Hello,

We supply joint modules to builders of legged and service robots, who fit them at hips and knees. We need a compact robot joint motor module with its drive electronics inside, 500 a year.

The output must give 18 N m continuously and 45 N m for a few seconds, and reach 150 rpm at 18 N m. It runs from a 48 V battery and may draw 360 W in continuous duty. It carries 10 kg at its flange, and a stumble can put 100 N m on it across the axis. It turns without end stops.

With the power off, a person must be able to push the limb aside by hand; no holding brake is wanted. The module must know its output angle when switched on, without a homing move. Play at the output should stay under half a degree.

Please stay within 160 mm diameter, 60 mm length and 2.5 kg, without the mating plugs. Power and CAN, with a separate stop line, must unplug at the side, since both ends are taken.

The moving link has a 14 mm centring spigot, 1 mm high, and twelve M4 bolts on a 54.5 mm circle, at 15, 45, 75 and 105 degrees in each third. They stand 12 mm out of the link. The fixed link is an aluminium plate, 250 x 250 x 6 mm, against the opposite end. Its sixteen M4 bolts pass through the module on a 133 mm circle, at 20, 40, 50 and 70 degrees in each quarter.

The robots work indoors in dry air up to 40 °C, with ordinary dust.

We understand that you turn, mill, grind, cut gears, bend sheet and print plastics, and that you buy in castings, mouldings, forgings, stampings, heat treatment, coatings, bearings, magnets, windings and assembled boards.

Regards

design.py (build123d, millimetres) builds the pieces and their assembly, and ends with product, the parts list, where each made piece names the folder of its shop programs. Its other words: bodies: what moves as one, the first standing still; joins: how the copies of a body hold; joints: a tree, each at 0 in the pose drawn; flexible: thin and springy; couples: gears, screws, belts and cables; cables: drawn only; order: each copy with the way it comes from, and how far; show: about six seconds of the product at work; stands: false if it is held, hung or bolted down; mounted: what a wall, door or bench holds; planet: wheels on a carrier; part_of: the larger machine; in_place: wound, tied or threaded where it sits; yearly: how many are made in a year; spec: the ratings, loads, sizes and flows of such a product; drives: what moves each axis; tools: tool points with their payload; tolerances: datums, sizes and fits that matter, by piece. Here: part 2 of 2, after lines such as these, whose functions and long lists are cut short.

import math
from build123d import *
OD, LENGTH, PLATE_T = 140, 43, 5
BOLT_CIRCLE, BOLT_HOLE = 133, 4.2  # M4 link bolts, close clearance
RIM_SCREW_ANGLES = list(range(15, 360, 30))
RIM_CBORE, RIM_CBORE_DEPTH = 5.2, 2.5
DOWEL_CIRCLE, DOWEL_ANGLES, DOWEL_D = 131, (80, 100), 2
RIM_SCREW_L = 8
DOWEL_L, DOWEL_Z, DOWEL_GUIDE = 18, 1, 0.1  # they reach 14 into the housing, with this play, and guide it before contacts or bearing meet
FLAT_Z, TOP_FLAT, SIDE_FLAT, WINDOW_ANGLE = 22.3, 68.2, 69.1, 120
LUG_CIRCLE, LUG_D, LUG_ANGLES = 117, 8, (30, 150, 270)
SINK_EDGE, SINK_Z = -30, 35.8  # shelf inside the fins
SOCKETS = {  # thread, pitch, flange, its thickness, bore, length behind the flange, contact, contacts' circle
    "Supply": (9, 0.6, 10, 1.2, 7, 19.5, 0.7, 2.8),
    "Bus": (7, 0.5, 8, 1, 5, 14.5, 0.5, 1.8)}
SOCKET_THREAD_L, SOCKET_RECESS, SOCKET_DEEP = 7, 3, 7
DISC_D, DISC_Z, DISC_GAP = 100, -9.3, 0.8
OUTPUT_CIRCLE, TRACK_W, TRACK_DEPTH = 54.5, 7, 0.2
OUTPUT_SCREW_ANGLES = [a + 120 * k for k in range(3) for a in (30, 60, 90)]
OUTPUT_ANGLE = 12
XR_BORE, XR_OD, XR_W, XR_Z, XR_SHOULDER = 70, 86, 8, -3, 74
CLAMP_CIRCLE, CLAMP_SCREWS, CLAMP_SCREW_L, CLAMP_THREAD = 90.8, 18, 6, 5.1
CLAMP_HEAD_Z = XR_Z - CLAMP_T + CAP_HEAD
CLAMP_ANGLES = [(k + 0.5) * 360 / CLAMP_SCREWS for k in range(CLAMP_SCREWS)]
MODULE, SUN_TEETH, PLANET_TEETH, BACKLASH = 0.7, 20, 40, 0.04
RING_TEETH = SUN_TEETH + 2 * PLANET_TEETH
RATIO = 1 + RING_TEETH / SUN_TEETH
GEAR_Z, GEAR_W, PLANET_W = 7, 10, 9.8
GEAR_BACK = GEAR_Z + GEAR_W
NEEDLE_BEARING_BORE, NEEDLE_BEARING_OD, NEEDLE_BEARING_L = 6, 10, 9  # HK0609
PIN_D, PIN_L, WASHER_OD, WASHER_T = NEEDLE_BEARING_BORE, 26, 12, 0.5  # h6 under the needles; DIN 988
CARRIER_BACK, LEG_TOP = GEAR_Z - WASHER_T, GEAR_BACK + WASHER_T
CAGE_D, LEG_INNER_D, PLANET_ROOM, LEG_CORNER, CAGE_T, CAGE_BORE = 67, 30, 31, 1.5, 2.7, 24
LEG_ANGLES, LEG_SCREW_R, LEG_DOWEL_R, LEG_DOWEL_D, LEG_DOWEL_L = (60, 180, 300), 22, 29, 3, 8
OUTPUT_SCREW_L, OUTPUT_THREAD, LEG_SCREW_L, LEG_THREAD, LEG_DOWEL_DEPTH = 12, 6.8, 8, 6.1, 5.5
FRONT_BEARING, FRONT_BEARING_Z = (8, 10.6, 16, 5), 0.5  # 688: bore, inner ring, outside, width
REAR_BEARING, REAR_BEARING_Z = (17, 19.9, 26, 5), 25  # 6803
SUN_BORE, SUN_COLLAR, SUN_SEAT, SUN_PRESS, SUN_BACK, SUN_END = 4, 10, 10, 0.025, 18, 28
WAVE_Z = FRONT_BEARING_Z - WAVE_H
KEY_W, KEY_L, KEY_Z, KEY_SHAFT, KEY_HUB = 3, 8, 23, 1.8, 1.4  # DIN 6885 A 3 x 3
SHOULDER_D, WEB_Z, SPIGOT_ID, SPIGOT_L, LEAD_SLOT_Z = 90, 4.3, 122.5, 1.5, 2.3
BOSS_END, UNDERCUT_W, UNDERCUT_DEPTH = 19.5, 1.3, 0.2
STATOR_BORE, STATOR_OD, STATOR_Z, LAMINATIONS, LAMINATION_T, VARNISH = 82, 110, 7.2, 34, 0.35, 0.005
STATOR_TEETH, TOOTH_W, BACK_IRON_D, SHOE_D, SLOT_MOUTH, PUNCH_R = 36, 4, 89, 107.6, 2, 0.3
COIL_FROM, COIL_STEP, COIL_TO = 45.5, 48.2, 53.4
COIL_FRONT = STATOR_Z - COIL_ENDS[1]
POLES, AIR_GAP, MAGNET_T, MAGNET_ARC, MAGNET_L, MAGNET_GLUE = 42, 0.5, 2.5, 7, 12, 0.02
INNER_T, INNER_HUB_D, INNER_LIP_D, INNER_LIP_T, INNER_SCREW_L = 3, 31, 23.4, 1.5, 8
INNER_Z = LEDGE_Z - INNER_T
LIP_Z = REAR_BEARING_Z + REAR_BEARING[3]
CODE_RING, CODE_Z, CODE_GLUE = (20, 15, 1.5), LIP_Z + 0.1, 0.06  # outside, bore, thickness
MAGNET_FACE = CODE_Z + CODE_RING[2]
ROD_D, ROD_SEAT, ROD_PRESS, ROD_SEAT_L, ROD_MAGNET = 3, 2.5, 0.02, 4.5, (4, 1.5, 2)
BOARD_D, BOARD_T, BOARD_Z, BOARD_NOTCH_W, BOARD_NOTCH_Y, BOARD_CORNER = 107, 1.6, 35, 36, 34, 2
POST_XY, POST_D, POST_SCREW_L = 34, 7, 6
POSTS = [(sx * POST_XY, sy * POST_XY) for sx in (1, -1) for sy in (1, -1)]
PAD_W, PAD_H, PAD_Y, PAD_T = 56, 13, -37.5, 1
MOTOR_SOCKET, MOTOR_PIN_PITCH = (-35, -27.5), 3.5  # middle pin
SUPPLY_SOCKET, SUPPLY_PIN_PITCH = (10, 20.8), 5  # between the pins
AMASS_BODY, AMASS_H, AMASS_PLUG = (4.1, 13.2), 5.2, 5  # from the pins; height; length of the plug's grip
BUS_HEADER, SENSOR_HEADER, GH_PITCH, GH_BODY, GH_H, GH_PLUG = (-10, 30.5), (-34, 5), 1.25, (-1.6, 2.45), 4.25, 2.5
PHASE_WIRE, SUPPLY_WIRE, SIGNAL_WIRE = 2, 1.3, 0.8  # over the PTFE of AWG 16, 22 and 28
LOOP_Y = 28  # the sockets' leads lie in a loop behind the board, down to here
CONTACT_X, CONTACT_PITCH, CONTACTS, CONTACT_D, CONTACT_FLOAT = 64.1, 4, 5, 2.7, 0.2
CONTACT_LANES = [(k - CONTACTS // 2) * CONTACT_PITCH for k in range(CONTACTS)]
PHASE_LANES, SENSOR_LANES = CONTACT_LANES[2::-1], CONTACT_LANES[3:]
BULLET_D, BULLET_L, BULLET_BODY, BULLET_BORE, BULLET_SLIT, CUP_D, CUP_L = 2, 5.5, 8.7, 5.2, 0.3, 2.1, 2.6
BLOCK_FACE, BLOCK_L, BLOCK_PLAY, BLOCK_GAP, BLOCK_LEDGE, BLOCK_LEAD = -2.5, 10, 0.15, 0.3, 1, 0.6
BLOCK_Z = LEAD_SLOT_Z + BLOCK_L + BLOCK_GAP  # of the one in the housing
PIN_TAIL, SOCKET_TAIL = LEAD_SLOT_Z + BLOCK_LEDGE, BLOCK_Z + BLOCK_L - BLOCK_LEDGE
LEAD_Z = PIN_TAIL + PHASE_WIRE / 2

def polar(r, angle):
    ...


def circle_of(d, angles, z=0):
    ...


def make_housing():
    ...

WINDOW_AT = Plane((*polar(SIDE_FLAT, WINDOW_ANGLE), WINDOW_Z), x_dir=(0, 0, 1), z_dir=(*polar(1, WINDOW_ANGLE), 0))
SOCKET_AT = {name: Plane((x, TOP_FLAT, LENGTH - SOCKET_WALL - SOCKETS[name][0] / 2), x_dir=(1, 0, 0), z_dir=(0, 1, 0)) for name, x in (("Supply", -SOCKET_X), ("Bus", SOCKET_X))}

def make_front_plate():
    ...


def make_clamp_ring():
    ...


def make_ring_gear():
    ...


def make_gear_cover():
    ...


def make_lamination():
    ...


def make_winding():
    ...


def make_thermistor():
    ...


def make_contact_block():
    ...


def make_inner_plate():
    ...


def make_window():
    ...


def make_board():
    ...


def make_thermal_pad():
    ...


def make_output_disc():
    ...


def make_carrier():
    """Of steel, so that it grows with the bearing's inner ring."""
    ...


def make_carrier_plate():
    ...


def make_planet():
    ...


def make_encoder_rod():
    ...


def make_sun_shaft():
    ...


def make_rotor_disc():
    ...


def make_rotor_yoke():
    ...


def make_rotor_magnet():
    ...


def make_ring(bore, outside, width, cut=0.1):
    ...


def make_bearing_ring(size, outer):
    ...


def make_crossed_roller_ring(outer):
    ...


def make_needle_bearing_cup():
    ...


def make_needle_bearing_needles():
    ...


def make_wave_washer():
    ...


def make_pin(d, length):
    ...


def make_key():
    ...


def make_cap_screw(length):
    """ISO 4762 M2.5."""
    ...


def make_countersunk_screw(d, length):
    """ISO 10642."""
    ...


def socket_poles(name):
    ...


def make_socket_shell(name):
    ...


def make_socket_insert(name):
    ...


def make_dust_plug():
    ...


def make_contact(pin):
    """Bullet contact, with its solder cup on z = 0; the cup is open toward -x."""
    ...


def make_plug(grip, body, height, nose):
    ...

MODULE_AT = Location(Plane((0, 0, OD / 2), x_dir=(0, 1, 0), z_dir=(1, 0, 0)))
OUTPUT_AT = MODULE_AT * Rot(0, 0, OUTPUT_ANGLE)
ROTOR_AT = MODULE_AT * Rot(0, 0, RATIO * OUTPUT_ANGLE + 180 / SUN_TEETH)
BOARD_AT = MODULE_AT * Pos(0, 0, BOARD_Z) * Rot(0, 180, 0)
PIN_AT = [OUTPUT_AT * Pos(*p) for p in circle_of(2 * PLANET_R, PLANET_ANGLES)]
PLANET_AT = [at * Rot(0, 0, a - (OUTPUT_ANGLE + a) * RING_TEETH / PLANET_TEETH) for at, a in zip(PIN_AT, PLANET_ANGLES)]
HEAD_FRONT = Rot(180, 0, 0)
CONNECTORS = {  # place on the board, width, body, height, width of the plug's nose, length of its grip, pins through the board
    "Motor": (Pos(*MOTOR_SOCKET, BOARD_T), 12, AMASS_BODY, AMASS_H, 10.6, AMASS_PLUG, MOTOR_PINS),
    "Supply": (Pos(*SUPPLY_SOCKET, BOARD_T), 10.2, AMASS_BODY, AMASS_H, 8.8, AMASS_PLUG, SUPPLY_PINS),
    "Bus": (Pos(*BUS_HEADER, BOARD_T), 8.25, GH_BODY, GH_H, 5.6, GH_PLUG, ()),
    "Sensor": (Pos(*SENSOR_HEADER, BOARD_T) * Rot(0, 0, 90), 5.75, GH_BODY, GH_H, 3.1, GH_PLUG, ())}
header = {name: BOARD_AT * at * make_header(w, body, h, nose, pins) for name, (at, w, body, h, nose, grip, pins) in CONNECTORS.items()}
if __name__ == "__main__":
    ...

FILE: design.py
    plug = {name: BOARD_AT * at * make_plug(grip, body, h, nose) for name, (at, w, body, h, nose, grip, pins) in CONNECTORS.items()}
    lamination, magnet, planet, cup, needles = make_lamination(), make_rotor_magnet(), make_planet(), make_needle_bearing_cup(), make_needle_bearing_needles()
    rim_screw, board_screw, clamp_screw = make_cap_screw(RIM_SCREW_L), make_cap_screw(POST_SCREW_L), make_cap_screw(CLAMP_SCREW_L)
    output_screw, leg_screw, inner_screw = make_countersunk_screw(3, OUTPUT_SCREW_L), make_countersunk_screw(3, LEG_SCREW_L), make_countersunk_screw(2.5, INNER_SCREW_L)
    pin, dowel, leg_dowel, washer = make_pin(PIN_D, PIN_L), make_pin(DOWEL_D, DOWEL_L), make_pin(LEG_DOWEL_D, LEG_DOWEL_L), make_ring(PIN_D + 0.05, WASHER_OD, WASHER_T, 0.05)
    block, contact_pin, contact_socket = make_contact_block(), make_contact(pin=True), make_contact(pin=False)
    planet_z, needle_z = GEAR_Z + (GEAR_W - PLANET_W) / 2, GEAR_Z + (GEAR_W - NEEDLE_BEARING_L) / 2
    assembly = Compound(children=[
        MODULE_AT * make_housing(),  # Housing-1
        MODULE_AT * make_front_plate(),  # Front plate-1
        *[MODULE_AT * Pos(*p) * HEAD_FRONT * rim_screw for p in circle_of(BOLT_CIRCLE, RIM_SCREW_ANGLES, RIM_CBORE_DEPTH)],  # Rim screw
        *[MODULE_AT * Pos(*p) * dowel for p in circle_of(DOWEL_CIRCLE, DOWEL_ANGLES, DOWEL_Z)],  # Rim dowel
        MODULE_AT * Location(WINDOW_AT) * make_window(),  # Status window-1
        MODULE_AT * Location(SOCKET_AT["Supply"]) * make_socket_shell("Supply"),  # Supply socket shell-1
        MODULE_AT * Location(SOCKET_AT["Supply"]) * make_socket_insert("Supply"),  # Supply socket insert-1
        MODULE_AT * Location(SOCKET_AT["Supply"]) * make_dust_plug(),  # Dust plug-1
        MODULE_AT * Location(SOCKET_AT["Bus"]) * make_socket_shell("Bus"),  # Bus socket shell-1
        MODULE_AT * Location(SOCKET_AT["Bus"]) * make_socket_insert("Bus"),  # Bus socket insert-1
        MODULE_AT * Pos(0, 0, XR_Z) * make_crossed_roller_ring(outer=True),  # Output bearing outer ring-1
        MODULE_AT * make_clamp_ring(),  # Clamp ring-1
        *[MODULE_AT * Pos(*p) * HEAD_FRONT * clamp_screw for p in circle_of(CLAMP_CIRCLE, CLAMP_ANGLES, CLAMP_HEAD_Z)],  # Clamp screw
        MODULE_AT * make_ring_gear(),  # Ring gear-1
        MODULE_AT * make_gear_cover(),  # Gear cover-1
        *[MODULE_AT * Pos(0, 0, STATOR_Z + k * (LAMINATION_T + VARNISH)) * lamination for k in range(LAMINATIONS)],  # Stator lamination
        MODULE_AT * make_winding(),  # Stator winding-1
        MODULE_AT * Rot(0, 0, 180 / STATOR_TEETH) * Pos(COIL_FROM + 5, 0, COIL_FRONT) * make_thermistor(),  # Thermistor-1
        MODULE_AT * Pos(CONTACT_X, 0, LEAD_SLOT_Z) * block,  # Contact block-1
        *[MODULE_AT * Pos(CONTACT_X, y, PIN_TAIL) * contact_pin for y in CONTACT_LANES],  # Contact pin
        MODULE_AT * Pos(CONTACT_X, 0, BLOCK_Z + BLOCK_L) * HEAD_FRONT * block,  # Contact block-2
        *[MODULE_AT * Pos(CONTACT_X, y, SOCKET_TAIL) * HEAD_FRONT * contact_socket for y in CONTACT_LANES],  # Contact socket
        MODULE_AT * make_inner_plate(),  # Inner plate-1
        *[MODULE_AT * Pos(*p) * HEAD_FRONT * inner_screw for p in circle_of(LUG_CIRCLE, LUG_ANGLES, INNER_Z)],  # Inner plate screw
        MODULE_AT * Pos(0, 0, REAR_BEARING_Z) * make_bearing_ring(REAR_BEARING, outer=True),  # Rear bearing outer ring-1
        BOARD_AT * make_board(),  # Driver board-1
        *[BOARD_AT * Pos(x, y, BOARD_T) * board_screw for x, y in POSTS],  # Board screw
        MODULE_AT * Pos(0, PAD_Y, SINK_Z - PAD_T) * make_thermal_pad(),  # Thermal pad-1
        header["Motor"],  # Motor header-1
        plug["Motor"],  # Motor plug-1
        header["Supply"],  # Supply header-1
        plug["Supply"],  # Supply plug-1
        header["Bus"],  # Bus header-1
        plug["Bus"],  # Bus plug-1
        header["Sensor"],  # Sensor header-1
        plug["Sensor"],  # Sensor plug-1
        OUTPUT_AT * make_output_disc(),  # Output disc-1
        *[OUTPUT_AT * Pos(*p) * HEAD_FRONT * output_screw for p in circle_of(OUTPUT_CIRCLE, OUTPUT_SCREW_ANGLES, DISC_Z + TRACK_DEPTH)],  # Output screw
        OUTPUT_AT * Pos(0, 0, XR_Z) * make_crossed_roller_ring(outer=False),  # Output bearing inner ring-1
        OUTPUT_AT * make_carrier(),  # Carrier-1
        OUTPUT_AT * make_carrier_plate(),  # Carrier plate-1
        *[OUTPUT_AT * Pos(*p) * leg_screw for p in circle_of(2 * LEG_SCREW_R, LEG_ANGLES, LEG_TOP + CAGE_T)],  # Carrier screw
        *[OUTPUT_AT * Pos(*p) * leg_dowel for p in circle_of(2 * LEG_DOWEL_R, LEG_ANGLES, LEG_TOP - LEG_DOWEL_DEPTH)],  # Carrier dowel
        *[at * Pos(0, 0, LEG_TOP + CAGE_T - PIN_L) * pin for at in PIN_AT],  # Planet pin
        *[at * Pos(0, 0, z) * washer for z in (CARRIER_BACK, GEAR_BACK) for at in PIN_AT],  # Thrust washer
        *[at * Pos(0, 0, needle_z) * needles for at in PIN_AT],  # Needle bearing needles
        *[at * Pos(0, 0, needle_z) * cup for at in PLANET_AT],  # Needle bearing cup
        *[at * Pos(0, 0, planet_z) * planet for at in PLANET_AT],  # Planet gear
        OUTPUT_AT * Pos(0, 0, WAVE_Z) * make_wave_washer(),  # Wave washer-1
        OUTPUT_AT * Pos(0, 0, FRONT_BEARING_Z) * make_bearing_ring(FRONT_BEARING, outer=True),  # Front bearing outer ring-1
        OUTPUT_AT * make_encoder_rod(),  # Encoder rod-1
        OUTPUT_AT * Pos(0, 0, MAGNET_FACE - ROD_MAGNET[2]) * make_ring(ROD_MAGNET[1], ROD_MAGNET[0], ROD_MAGNET[2], 0.2),  # Output encoder magnet-1
        ROTOR_AT * make_sun_shaft(),  # Sun gear shaft-1
        ROTOR_AT * Pos(SUN_SEAT / 2 - KEY_SHAFT, 0, KEY_Z) * make_key(),  # Rotor key-1
        ROTOR_AT * make_rotor_disc(),  # Rotor disc-1
        ROTOR_AT * make_rotor_yoke(),  # Rotor yoke-1
        *[ROTOR_AT * Rot(0, 0, 360 * k / POLES - MAGNET_ARC / 2) * magnet for k in range(POLES)],  # Rotor magnet
        ROTOR_AT * Pos(0, 0, FRONT_BEARING_Z) * make_bearing_ring(FRONT_BEARING, outer=False),  # Front bearing inner ring-1
        ROTOR_AT * Pos(0, 0, REAR_BEARING_Z) * make_bearing_ring(REAR_BEARING, outer=False),  # Rear bearing inner ring-1
        ROTOR_AT * Pos(0, 0, CODE_Z) * make_ring(CODE_RING[1], CODE_RING[0], CODE_RING[2], 0.2),  # Rotor encoder ring-1
    ])


def copies(name, count, first=1):
    return [f"{name}-{k}" for k in range(first, first + count)]


def point(at, x=0, y=0, z=0):
    return [round(v, 3) for v in (at * Pos(x, y, z)).position]


def cable(d, colour, *stations):
    """A lead through places (x, y, z) of the module's frame, each with the way it runs there."""
    return {"d": d, "finish": f"{colour} plastic", "through": [["frame", point(MODULE_AT, *place), [way[2], way[0], way[1]]] for place, way in stations]}


OUT, IN, UP, DOWN, BACK = (1, 0, 0), (-1, 0, 0), (0, 1, 0), (0, -1, 0), (0, 0, 1)
BOARD_TOP, LEAD_BEND = BOARD_Z - BOARD_T, 3 * PHASE_WIRE + 0.2


def stator_lead(d, colour, start, y):
    """From the stator outward, in front of the rotor, to its contact pin."""
    return cable(d, colour, (start, OUT), ((CONTACT_X + 2 * BLOCK_FACE, y, LEAD_Z), OUT), ((CONTACT_X, y, LEAD_Z), OUT))


def from_contact(y, z):
    """From a contact socket back along the channel, and inward over the board."""
    return [((CONTACT_X, y, SOCKET_TAIL - CUP_L), BACK), ((CONTACT_X, y, z - LEAD_BEND), BACK), ((CONTACT_X - LEAD_BEND, y, z), IN)]


def phase_leads(k, colour):
    y, z, bend = PHASE_LANES[k], BOARD_TOP - AMASS_H / 2, LEAD_BEND + (2 - k) * (PHASE_WIRE + 0.2)
    x, end = -MOTOR_SOCKET[0] + (k - 1) * MOTOR_PIN_PITCH, MOTOR_SOCKET[1] + AMASS_BODY[1] + AMASS_PLUG
    return [stator_lead(PHASE_WIRE, colour, (COIL_FROM + 6, y, LEAD_Z), y),
            cable(PHASE_WIRE, colour, *from_contact(y, z), ((x + bend, end + bend, z), IN), ((x, end, z), DOWN))]


def sensor_leads(k):
    y, z = SENSOR_LANES[k], BOARD_TOP - GH_H / 2
    start = (COIL_FROM + 6.3, polar(COIL_FROM + 5, 180 / STATOR_TEETH)[1] + k - 0.5, COIL_FRONT - 0.6)
    end = (-SENSOR_HEADER[0] + GH_BODY[1] + GH_PLUG, SENSOR_HEADER[1] + (k - 0.5) * GH_PITCH, z)
    return [stator_lead(SIGNAL_WIRE, "white", start, y), cable(SIGNAL_WIRE, "white", *from_contact(y, z), (end, IN))]


def socket_lead(d, colour, name, pole, loop, end):
    """From a socket's contact round a loop behind the board, and up through its notch to the plug; loop: the radius of the loop's middle."""
    at, length = SOCKET_AT[name].origin, SOCKETS[name][5]
    x, z, r = at.X + pole[0], at.Z - pole[1], loop - pole[0]
    across = Vector(end[0] - x - 2 * r, 0, end[2] - z)
    turn = end[1] + 1
    return cable(d, colour, ((x, TOP_FLAT - length, z), DOWN), ((x, LOOP_Y + loop, z), DOWN), ((x + r, LOOP_Y + loop - r, z), OUT), ((x + 2 * r, LOOP_Y + loop, z), UP),
                 ((x + 2 * r, turn, z), UP), ((end[0] - across.X / 2, turn + across.length / 2, end[2] - across.Z / 2), [round(v, 3) for v in across.normalized()]),
                 ((end[0], turn, end[2]), DOWN), (end, DOWN))


def supply_leads():
    """Two contacts and two leads for each pole."""
    y, z = SUPPLY_SOCKET[1] + AMASS_BODY[1] + AMASS_PLUG, BOARD_TOP - AMASS_H / 2
    return [socket_lead(SUPPLY_WIRE, "red" if pole[0] > 0 else "black", "Supply", pole, 5.5,
                        (-SUPPLY_SOCKET[0] + math.copysign(SUPPLY_PIN_PITCH / 2, pole[0]), y, z + math.copysign(SUPPLY_WIRE / 2, pole[1]))) for pole in socket_poles("Supply")]


def bus_leads():
    y, z = BUS_HEADER[1] + GH_BODY[1] + GH_PLUG, BOARD_TOP - GH_H / 2
    return [socket_lead(SIGNAL_WIRE, colour, "Bus", pole, 3.3, (-BUS_HEADER[0] + place * GH_PITCH, y, z))
            for colour, pole, place in zip(("yellow", "green", "black", "orange"), socket_poles("Bus"), (0.5, -0.5, -1.5, 1.5))]


def one_by_one(names, way, travel):
    return [{"put": [name], "from": way, "travel": travel} for name in names]


FRONT, REAR, ABOVE = [-1, 0, 0], [1, 0, 0], [0, 0, 1]
AXIS = {"type": "hinge", "at": point(MODULE_AT), "axis": REAR}
LAMINATION_COPIES, MAGNET_COPIES = copies("Stator lamination", LAMINATIONS), copies("Rotor magnet", POLES)
PIN_COPIES, SOCKET_COPIES = copies("Contact pin", CONTACTS), copies("Contact socket", CONTACTS)
OUTPUT_BEARING, NEEDLE_BEARING = "crossed roller bearing 70 x 86 x 8, sealed, split outer ring, 5.98 kN", "drawn cup needle bearing HK0609, 6 x 10 x 9"
SUPPLY_PANEL = "push-pull panel socket size 0B, M9 x 0.6, 4 crimp contacts of 7 A, two for each pole: 14 A"
BUS_PANEL = "push-pull panel socket size 00, M7 x 0.5, 4 crimp contacts of 2 A"
SOCKET_THREADS = {name: [{"male": True, "d": d, "pitch": pitch, "from": [0, 0, 0], "to": [0, 0, -SOCKET_THREAD_L]}] for name, (d, pitch, *_) in SOCKETS.items()}

product = {
    "name": "Robot joint motor module",
    "yearly": 500,
    "part_of": "legged robot",
    "stands": False,
    "mounted": ["Housing-1"],
    "pieces": {
        "Housing": {"folder": "housing", "material": "aluminium 6061-T6", "finish": "#484a48 anodised aluminium"},
        "Front plate": {"folder": "front_plate", "material": "aluminium 6061-T6", "finish": "aluminium"},
        "Output disc": {"folder": "output_disc", "material": "aluminium 6061-T6", "finish": "aluminium"},
        "Status window": {"folder": "status_window", "material": "PC", "finish": "#1c2022 plastic"},
        "Clamp ring": {"folder": "clamp_ring", "material": "steel C45", "finish": "blackened steel"},
        "Carrier": {"folder": "carrier", "material": "steel C45", "finish": "blackened steel"},
        "Carrier plate": {"folder": "carrier_plate", "material": "steel C45", "finish": "blackened steel"},
        "Gear cover": {"folder": "gear_cover", "material": "aluminium 6061-T6", "finish": "aluminium"},
        "Sun gear shaft": {"folder": "sun_shaft", "material": "case-hardening steel 16MnCr5", "finish": "steel"},
        "Planet gear": {"folder": "planet", "material": "case-hardening steel 16MnCr5", "finish": "steel"},
        "Ring gear": {"folder": "ring_gear", "material": "alloy steel 42CrMo4", "finish": "steel"},
        "Stator lamination": {"folder": "lamination", "material": "electrical steel M270-35A", "finish": "steel"},
        "Rotor disc": {"folder": "rotor_disc", "material": "aluminium 7075-T6", "finish": "aluminium"},
        "Rotor yoke": {"folder": "rotor_yoke", "material": "structural steel S355", "finish": "blackened steel"},
        "Inner plate": {"folder": "inner_plate", "material": "aluminium 6061-T6", "finish": "aluminium"},
        "Encoder rod": {"folder": "encoder_rod", "material": "stainless steel 303", "finish": "stainless steel"},
        "Contact block": {"folder": "contact_block", "material": "phenolic laminate", "finish": "brown plastic"},
        "Driver board": {"folder": "driver_board", "material": "FR4", "finish": "blue"},
        "Stator winding": {"bought": "enamelled copper wire 0.9 mm class H, wound as a brushless motor's 36 coils of 13 turns in star, 48 V, 7 A rated, 18 A peak", "material": "copper", "finish": "copper", "grams": 110},
        "Thermistor": {"bought": "NTC thermistor 10 kohm, 180 C", "material": "epoxy", "finish": "black plastic", "grams": 0.02},
        "Rotor magnet": {"bought": "arc magnet N45SH, 7 x 12 x 2.5", "material": "neodymium magnet", "finish": "nickel", "grams": 1.55},
        "Rotor encoder ring": {"bought": "encoder ring magnet 20 x 15 x 1.5, 7 pole pairs on its face, N35SH", "material": "neodymium magnet", "finish": "nickel", "grams": 1.55},
        "Output encoder magnet": {"bought": "ring magnet 4 x 1.5 x 2, magnetised across, neodymium N35SH", "material": "neodymium magnet", "finish": "nickel", "grams": 0.16},
        "Output bearing outer ring": {"bought": OUTPUT_BEARING, "material": "bearing steel", "finish": "ground steel", "grams": 50},
        "Output bearing inner ring": {"bought": OUTPUT_BEARING, "material": "bearing steel", "finish": "ground steel", "grams": 50},
        "Front bearing outer ring": {"bought": "BEARING 688"},
        "Front bearing inner ring": {"bought": "BEARING 688"},
        "Rear bearing outer ring": {"bought": "BEARING 6803"},
        "Rear bearing inner ring": {"bought": "BEARING 6803"},
        "Needle bearing cup": {"bought": NEEDLE_BEARING, "material": "case-hardened sheet steel", "finish": "bright steel", "grams": 1.38},
        "Needle bearing needles": {"bought": NEEDLE_BEARING, "material": "bearing steel 100Cr6 needles in a steel cage", "finish": "bright steel", "grams": 1.12},
        "Planet pin": {"bought": "hardened and ground parallel pin 6 h6 x 26, bearing steel", "material": "hardened steel, 60 HRC", "finish": "ground steel", "grams": 5.7},
        "Carrier dowel": {"bought": "hardened dowel pin 3 m6 x 8, steel, ISO 8734", "material": "hardened steel, 60 HRC", "finish": "ground steel", "grams": 0.44},
        "Rim dowel": {"bought": "hardened dowel pin 2 m6 x 18, steel, ISO 8734", "material": "hardened steel, 60 HRC", "finish": "ground steel", "grams": 0.44},
        "Thrust washer": {"bought": "shim ring 6 x 12 x 0.5, steel, DIN 988", "material": "steel strip, cold rolled", "finish": "steel", "grams": 0.33},
        "Rotor key": {"bought": "parallel key DIN6885 A 3 x 3 x 8, steel C45", "material": "steel C45", "finish": "steel", "grams": 0.52},
        "Wave washer": {"bought": "wave spring washer for bearing 625, 15.6 x 12.8 x 0.2, 20 N", "material": "spring steel", "finish": "bright steel", "grams": 0.1, "flexible": True},
        "Thermal pad": {"bought": "self-adhesive thermal gap pad 56 x 13 x 1, 3 W/mK, Shore 00 30", "material": "silicone", "finish": "light blue rubber", "grams": 2},
        "Rim screw": {"bought": "ISO4762 M2.5x8", "finish": "stainless steel"},
        "Board screw": {"bought": "ISO4762 M2.5x6", "finish": "stainless steel"},
        "Output screw": {"bought": "ISO10642 M3x12", "finish": "blackened steel"},
        "Carrier screw": {"bought": "ISO10642 M3x8", "finish": "blackened steel"},
        "Clamp screw": {"bought": "ISO4762 M2.5x6", "finish": "blackened steel"},
        "Inner plate screw": {"bought": "ISO10642 M2.5x8", "finish": "blackened steel"},
        "Supply socket shell": {"bought": SUPPLY_PANEL, "material": "brass, nickel plated", "finish": "nickel", "grams": 3.2, "threads": SOCKET_THREADS["Supply"]},
        "Supply socket insert": {"bought": SUPPLY_PANEL, "material": "PEEK with gilt contacts", "finish": "black plastic", "grams": 1.3},
        "Dust plug": {"bought": "dust plug for a bore of 7, with knob", "material": "silicone", "finish": "black rubber", "grams": 0.17},
        "Bus socket shell": {"bought": BUS_PANEL, "material": "brass, nickel plated", "finish": "nickel", "grams": 1.8, "threads": SOCKET_THREADS["Bus"]},
        "Bus socket insert": {"bought": BUS_PANEL, "material": "PEEK with gilt contacts", "finish": "black plastic", "grams": 0.5},
        "Contact pin": {"bought": "bullet connector 2 mm, sprung pin with solder cup, 20 A", "material": "brass, gilt", "finish": "gold", "grams": 0.45},
        "Contact socket": {"bought": "bullet connector 2 mm, socket with solder cup, 20 A", "material": "brass, gilt", "finish": "gold", "grams": 0.2},
        "Motor header": {"bought": "connector MR30PW-M, 3 poles, 15 A, 30 A peak", "material": "PA66", "finish": "yellow plastic", "grams": 1.9},
        "Motor plug": {"bought": "connector plug MR30-FB, 3 poles, 15 A, 30 A peak", "material": "PA66", "finish": "yellow plastic", "grams": 1.6},
        "Supply header": {"bought": "connector XT30PW-M, 2 poles, 15 A, 30 A peak", "material": "PA66", "finish": "yellow plastic", "grams": 1.4},
        "Supply plug": {"bought": "connector plug XT30U-F, 2 poles, 15 A, 30 A peak", "material": "PA66", "finish": "yellow plastic", "grams": 1},
        "Bus header": {"bought": "connector JST GH SM04B, 4 poles, 1 A", "material": "PA9T", "finish": "white plastic", "grams": 0.2},
        "Bus plug": {"bought": "connector plug JST GHR-04V, 4 poles, 1 A", "material": "PBT", "finish": "white plastic", "grams": 0.1},
        "Sensor header": {"bought": "connector JST GH SM02B, 2 poles, 1 A", "material": "PA9T", "finish": "white plastic", "grams": 0.15},
        "Sensor plug": {"bought": "connector plug JST GHR-02V, 2 poles, 1 A", "material": "PBT", "finish": "white plastic", "grams": 0.1},
    },
    "bodies": {
        "frame": ["Housing-1"],
        "output": ["Output disc-1", *copies("Output screw", 9), "Output bearing inner ring-1", "Carrier-1", "Carrier plate-1", *copies("Carrier screw", 3),
                   *copies("Carrier dowel", 3), *copies("Planet pin", 3), *copies("Thrust washer", 6), *copies("Needle bearing needles", 3),
                   "Wave washer-1", "Front bearing outer ring-1", "Encoder rod-1", "Output encoder magnet-1"],
        "rotor": ["Sun gear shaft-1", "Rotor key-1", "Rotor disc-1", "Rotor yoke-1", *MAGNET_COPIES, "Front bearing inner ring-1", "Rear bearing inner ring-1", "Rotor encoder ring-1"],
        **{f"planet {k}": [f"Planet gear-{k}", f"Needle bearing cup-{k}"] for k in (1, 2, 3)},
    },
    # All screws and both panel sockets go in with thread lock; the teeth and the needles are greased for life.
    # The ring gear is a bonded shrink fit: with the front plate at 130 C it drops in with 0.12 of play, and is turned until its dogs enter.
    # Its outside, back and dogs are wet with a slow retaining compound for 200 C, which fills the dogs' play and holds the ring in its seat when the boss is hot.
    # Yoke, sun gear shaft with its key, and encoder rod take retaining compound as well as their press. The laminations bear bonding varnish, and are baked as one stack on a keyed mandrel.
    # The rim dowels and both contact blocks are bonded in one pair of gauges. Plugs and contacts pull apart again, though called press
    "joins": [
        ["Ring gear-1", "Front plate-1", "press"], ["Status window-1", "Housing-1", "glue"], ["Thermistor-1", "Stator winding-1", "glue"],
        ["Thermal pad-1", "Housing-1", "glue"], ["Gear cover-1", "Front plate-1", "glue"], ["Dust plug-1", "Supply socket shell-1", "press"],
        *[[name, "Front plate-1", "glue"] for name in copies("Rim dowel", 2)],
        *[[name, "Front plate-1", "glue"] for name in LAMINATION_COPIES[math.ceil(UNDERCUT_W / LAMINATION_T):]],
        *[[a, b, "glue"] for a, b in zip(LAMINATION_COPIES, LAMINATION_COPIES[1:])],
        ["Stator winding-1", "Stator lamination-1", "tie"],
        *[[f"{name} header-1", "Driver board-1", "solder"] for name in CONNECTORS],
        *[[f"{name} plug-1", f"{name} header-1", "press"] for name in CONNECTORS],
        ["Contact block-1", "Front plate-1", "glue"], ["Contact block-2", "Housing-1", "glue"],
        *[[name, "Contact block-1", "glue"] for name in PIN_COPIES], *[[name, "Contact block-2", "glue"] for name in SOCKET_COPIES],
        *[[pin, socket, "press"] for pin, socket in zip(PIN_COPIES, SOCKET_COPIES)],
        *[[name, "Carrier-1", "press"] for name in copies("Planet pin", 3) + copies("Carrier dowel", 3)],
        ["Encoder rod-1", "Carrier-1", "press"], ["Output encoder magnet-1", "Encoder rod-1", "glue"],
        *[[f"Needle bearing cup-{k}", f"Planet gear-{k}", "press"] for k in (1, 2, 3)],
        ["Sun gear shaft-1", "Rotor disc-1", "press"], ["Rotor disc-1", "Rotor yoke-1", "press"],
        ["Rear bearing inner ring-1", "Rotor disc-1", "glue"], ["Rotor encoder ring-1", "Rotor disc-1", "glue"],
        *[[name, "Rotor yoke-1", "glue"] for name in MAGNET_COPIES],
    ],
    "joints": [
        {"name": "output", "on": "frame", "moves": "output", **AXIS},
        {"name": "rotor", "on": "frame", "moves": "rotor", **AXIS},
        *[{"name": f"planet {k}", "on": "output", "moves": f"planet {k}", **AXIS, "at": point(at, z=GEAR_Z + GEAR_W / 2)} for k, at in enumerate(PIN_AT, 1)],
    ],
    "couples": [
        {"follows": "rotor", "drive": "output", "ratio": RATIO, "between": ["Sun gear shaft-1", "Planet gear-1"], "planet": True},
        *[{"follows": f"planet {k}", "drive": "output", "ratio": -RING_TEETH / PLANET_TEETH, "between": [f"Planet gear-{k}", "Ring gear-1"], "planet": True} for k in (1, 2, 3)],
    ],
    # 0.5 N m for each ampere r.m.s. at the rotor, 12% less at the peak, and 95% through the gears; 24 V of the 26 V that the bridge gives at 150 rpm.
    # Rated running is with the back bolted to an aluminium link of 250 x 250 x 6 or its like: the 57 W of loss then raise the case 36 K and the varnished winding 50 K.
    "drives": [{"joint": "output", "by": ["Stator winding-1", "Rotor yoke-1"], "rated": 18, "peak": 45, "speed": 900, "brake": False}],
    "tools": [{"on": "Output disc-1", "at": point(MODULE_AT, z=DISC_Z), "payload_kg": 10}],
    # Rails: 48 V (24 V at least), 7.5 A rated and 14 A for 10 s, to which the controller holds it, from the supply socket by four leads to J1, then through F1 (12.5 A slow, breaks 1000 A) to the bridge.
    #        Q7 blocks a reversed supply. Braking feeds the battery; over 57 V the controller's comparator turns the three low sides on, and the winding takes the energy.
    #        D1 clamps the rest at 73 V for 17 A, under the 100 V of capacitors and transistors.
    #        12 V 0.3 A from U2 for the gate drivers; 3.3 V 0.2 A from U3 for controller, amplifiers, encoders and transceiver.
    # Motor: three half bridges Q1 to Q6, 7 A rated and 18 A peak, by three leads from J2 to the contact sockets and three from the contact pins.
    # Thermistor: two leads by the other two contacts to J4; the controller cuts the current back at 110 C. Encoders: U4 (output) and U5 (rotor) lie on the board, facing their magnets.
    # CAN high, CAN low, ground (through F2, 0.1 A) and the stop line: four leads from the bus socket to J3. The robot's harness ends the bus; the module has no terminator.
    # The bridge trips when the stop line's 3.3 V fail; the robot's stop button cuts the 48 V.
    "cables": [
        *[lead for k, colour in enumerate(("red", "yellow", "blue")) for lead in phase_leads(k, colour)],
        *[lead for k in range(2) for lead in sensor_leads(k)],
        *supply_leads(), *bus_leads(),
    ],
    "order": [
        {"group": "stator", "steps": [
            {"put": LAMINATION_COPIES[:1]}, *one_by_one(LAMINATION_COPIES[1:], REAR, 5),
            {"put": ["Stator winding-1"], "in_place": "wound"}, {"put": ["Thermistor-1"], "from": FRONT, "travel": 8}]},
        *[{"group": f"planet {k}", "steps": [{"put": [f"Planet gear-{k}"]}, {"put": [f"Needle bearing cup-{k}", f"Needle bearing needles-{k}"], "from": REAR, "travel": 15}]} for k in (1, 2, 3)],
        {"group": "carrier", "steps": [
            {"put": ["Carrier-1"]},
            {"put": ["Encoder rod-1"], "from": REAR, "travel": 30},
            {"put": ["Wave washer-1"], "from": REAR, "travel": 40},
            {"put": ["Front bearing outer ring-1", "Front bearing inner ring-1"], "from": REAR, "travel": 40},
            {"put": copies("Planet pin", 3) + copies("Carrier dowel", 3), "from": REAR, "travel": 45},
            {"put": copies("Thrust washer", 3), "from": REAR, "travel": 30},
            *one_by_one([f"@planet {k}" for k in (1, 2, 3)], REAR, 30),
            {"put": copies("Thrust washer", 3, 4), "from": REAR, "travel": 20},
            {"put": ["Carrier plate-1"], "from": REAR, "travel": 20},
            {"put": copies("Carrier screw", 3), "from": REAR, "travel": 25},
            # The bearing is the one that this carrier was faced to, and bears its number.
            {"put": ["Output bearing outer ring-1", "Output bearing inner ring-1"], "from": FRONT, "travel": 15}]},
        {"group": "rotor", "steps": [
            {"put": ["Rotor yoke-1"]},
            {"put": ["Rotor disc-1"], "from": REAR, "travel": 15},
            {"put": MAGNET_COPIES, "from": FRONT, "travel": 20},
            {"group": "sun", "steps": [{"put": ["Sun gear shaft-1"]}, {"put": ["Rotor key-1"], "from": [0, *polar(1, RATIO * OUTPUT_ANGLE + 180 / SUN_TEETH)], "travel": 10}]},
            {"put": ["@sun"], "from": FRONT, "travel": 30},
            {"put": ["Rear bearing outer ring-1", "Rear bearing inner ring-1"], "from": REAR, "travel": 12},
            {"put": ["Rotor encoder ring-1"], "from": REAR, "travel": 8}]},
        {"group": "drive", "steps": [
            {"put": ["Front plate-1"]},
            {"put": ["Ring gear-1"], "from": FRONT, "travel": 30},
            {"put": copies("Rim dowel", 2) + ["Contact block-1"], "from": REAR, "travel": 25},
            # The pins are soldered to the stator's leads on the bench, and go in with it.
            {"put": ["@stator", *PIN_COPIES], "from": REAR, "travel": 25},
            {"put": ["Gear cover-1"], "from": REAR, "travel": 10},
            {"put": ["@carrier"], "from": FRONT, "travel": 45},
            {"put": ["Clamp ring-1"], "from": FRONT, "travel": 10},
            {"put": copies("Clamp screw", CLAMP_SCREWS), "from": FRONT, "travel": 12},
            {"put": ["Output disc-1"], "from": FRONT, "travel": 12},
            {"put": copies("Output screw", 9), "from": FRONT, "travel": 18},
            # The rotor is screwed by its jacking threads to a plate that runs on guide rods in the link bolts' holes, and is turned into mesh as it sinks.
            {"put": ["@rotor"], "from": REAR, "travel": 40},
            {"put": ["Output encoder magnet-1"], "from": REAR, "travel": 8}]},
        {"group": "board", "steps": [{"put": ["Driver board-1"]}, {"put": [f"{name} header-1" for name in CONNECTORS], "from": FRONT, "travel": 10}]},
        {"put": ["Housing-1"]},
        {"put": ["Status window-1"], "from": [0, *polar(1, WINDOW_ANGLE)], "travel": 12},

        # The sockets are screwed in empty. Each harness is made and tested on the bench, plug on one end and crimp contacts on the other, and these click in from behind.
        *[{"put": [f"{name} socket shell-1", f"{name} socket insert-1"], "from": ABOVE, "travel": 25} for name in SOCKETS],
        {"put": ["Thermal pad-1"], "from": FRONT, "travel": 40},
        {"put": ["@board"], "from": FRONT, "travel": 40},
        {"put": copies("Board screw", 4), "from": FRONT, "travel": 45},
        {"group": "sockets", "steps": [{"put": ["Contact block-2"]}, {"put": SOCKET_COPIES, "from": FRONT, "travel": 15}]},
        {"put": ["@sockets"], "from": FRONT, "travel": 25},
        # The plugs hang on their leads already, and are bent aside while the board goes in
        {"put": ["Supply plug-1", "Bus plug-1", "Motor plug-1"], "path": [[0, 0, 7], [-40, 0, 0]]},
        {"put": ["Sensor plug-1"], "path": [[0, 4, 0], [-40, 0, 0]]},
        {"put": ["Inner plate-1"], "from": FRONT, "travel": 35},
        {"put": copies("Inner plate screw", 3), "from": FRONT, "travel": 35},
        # Closing: the dowels enter 14 before home, the chamfered block at 7.3, the contacts at 4.6, the rear bearing at 4.4 and the spigot at 1.5.
        {"put": ["@drive"], "from": FRONT, "travel": 35},
        {"put": copies("Rim screw", len(RIM_SCREW_ANGLES)), "from": FRONT, "travel": 25},
        {"put": ["Dust plug-1"], "from": ABOVE, "travel": 10},
    ],
    "tolerances": {
        "Planet gear": {"features": [{"at": [0, 0, PLANET_W / 2], "size": [-0.006, 0.003], "ra": 0.8}]},  # 10 N6, which sets the needles' play
        "Inner plate": {"features": [{"at": [0, 0, LIP_Z - 2], "size": [-0.01, 0.01]}]},  # the rear bearing always slides in
        "Carrier": {"features": [{"at": [0, 0, FRONT_BEARING_Z + 2], "size": [-0.01, 0.01]},  # the front bearing floats
                                 {"at": [XR_BORE / 2 - 2, 0, XR_Z], "place": 0.015}]}},  # from the flange, to suit the inner ring
    "show": [{"move": {"output": 90}, "seconds": 1.2}, {"move": {"output": -90}, "seconds": 1.8}, {"move": {"output": 360}, "seconds": 3, "steady": True}],
    "spec": {"size": [LENGTH - DISC_Z, OD, None], "volts": 48, "watts": 360,
             "grams": 2000,
             "loads": [{"joint": "output", "newton_metres": 45}]},
}
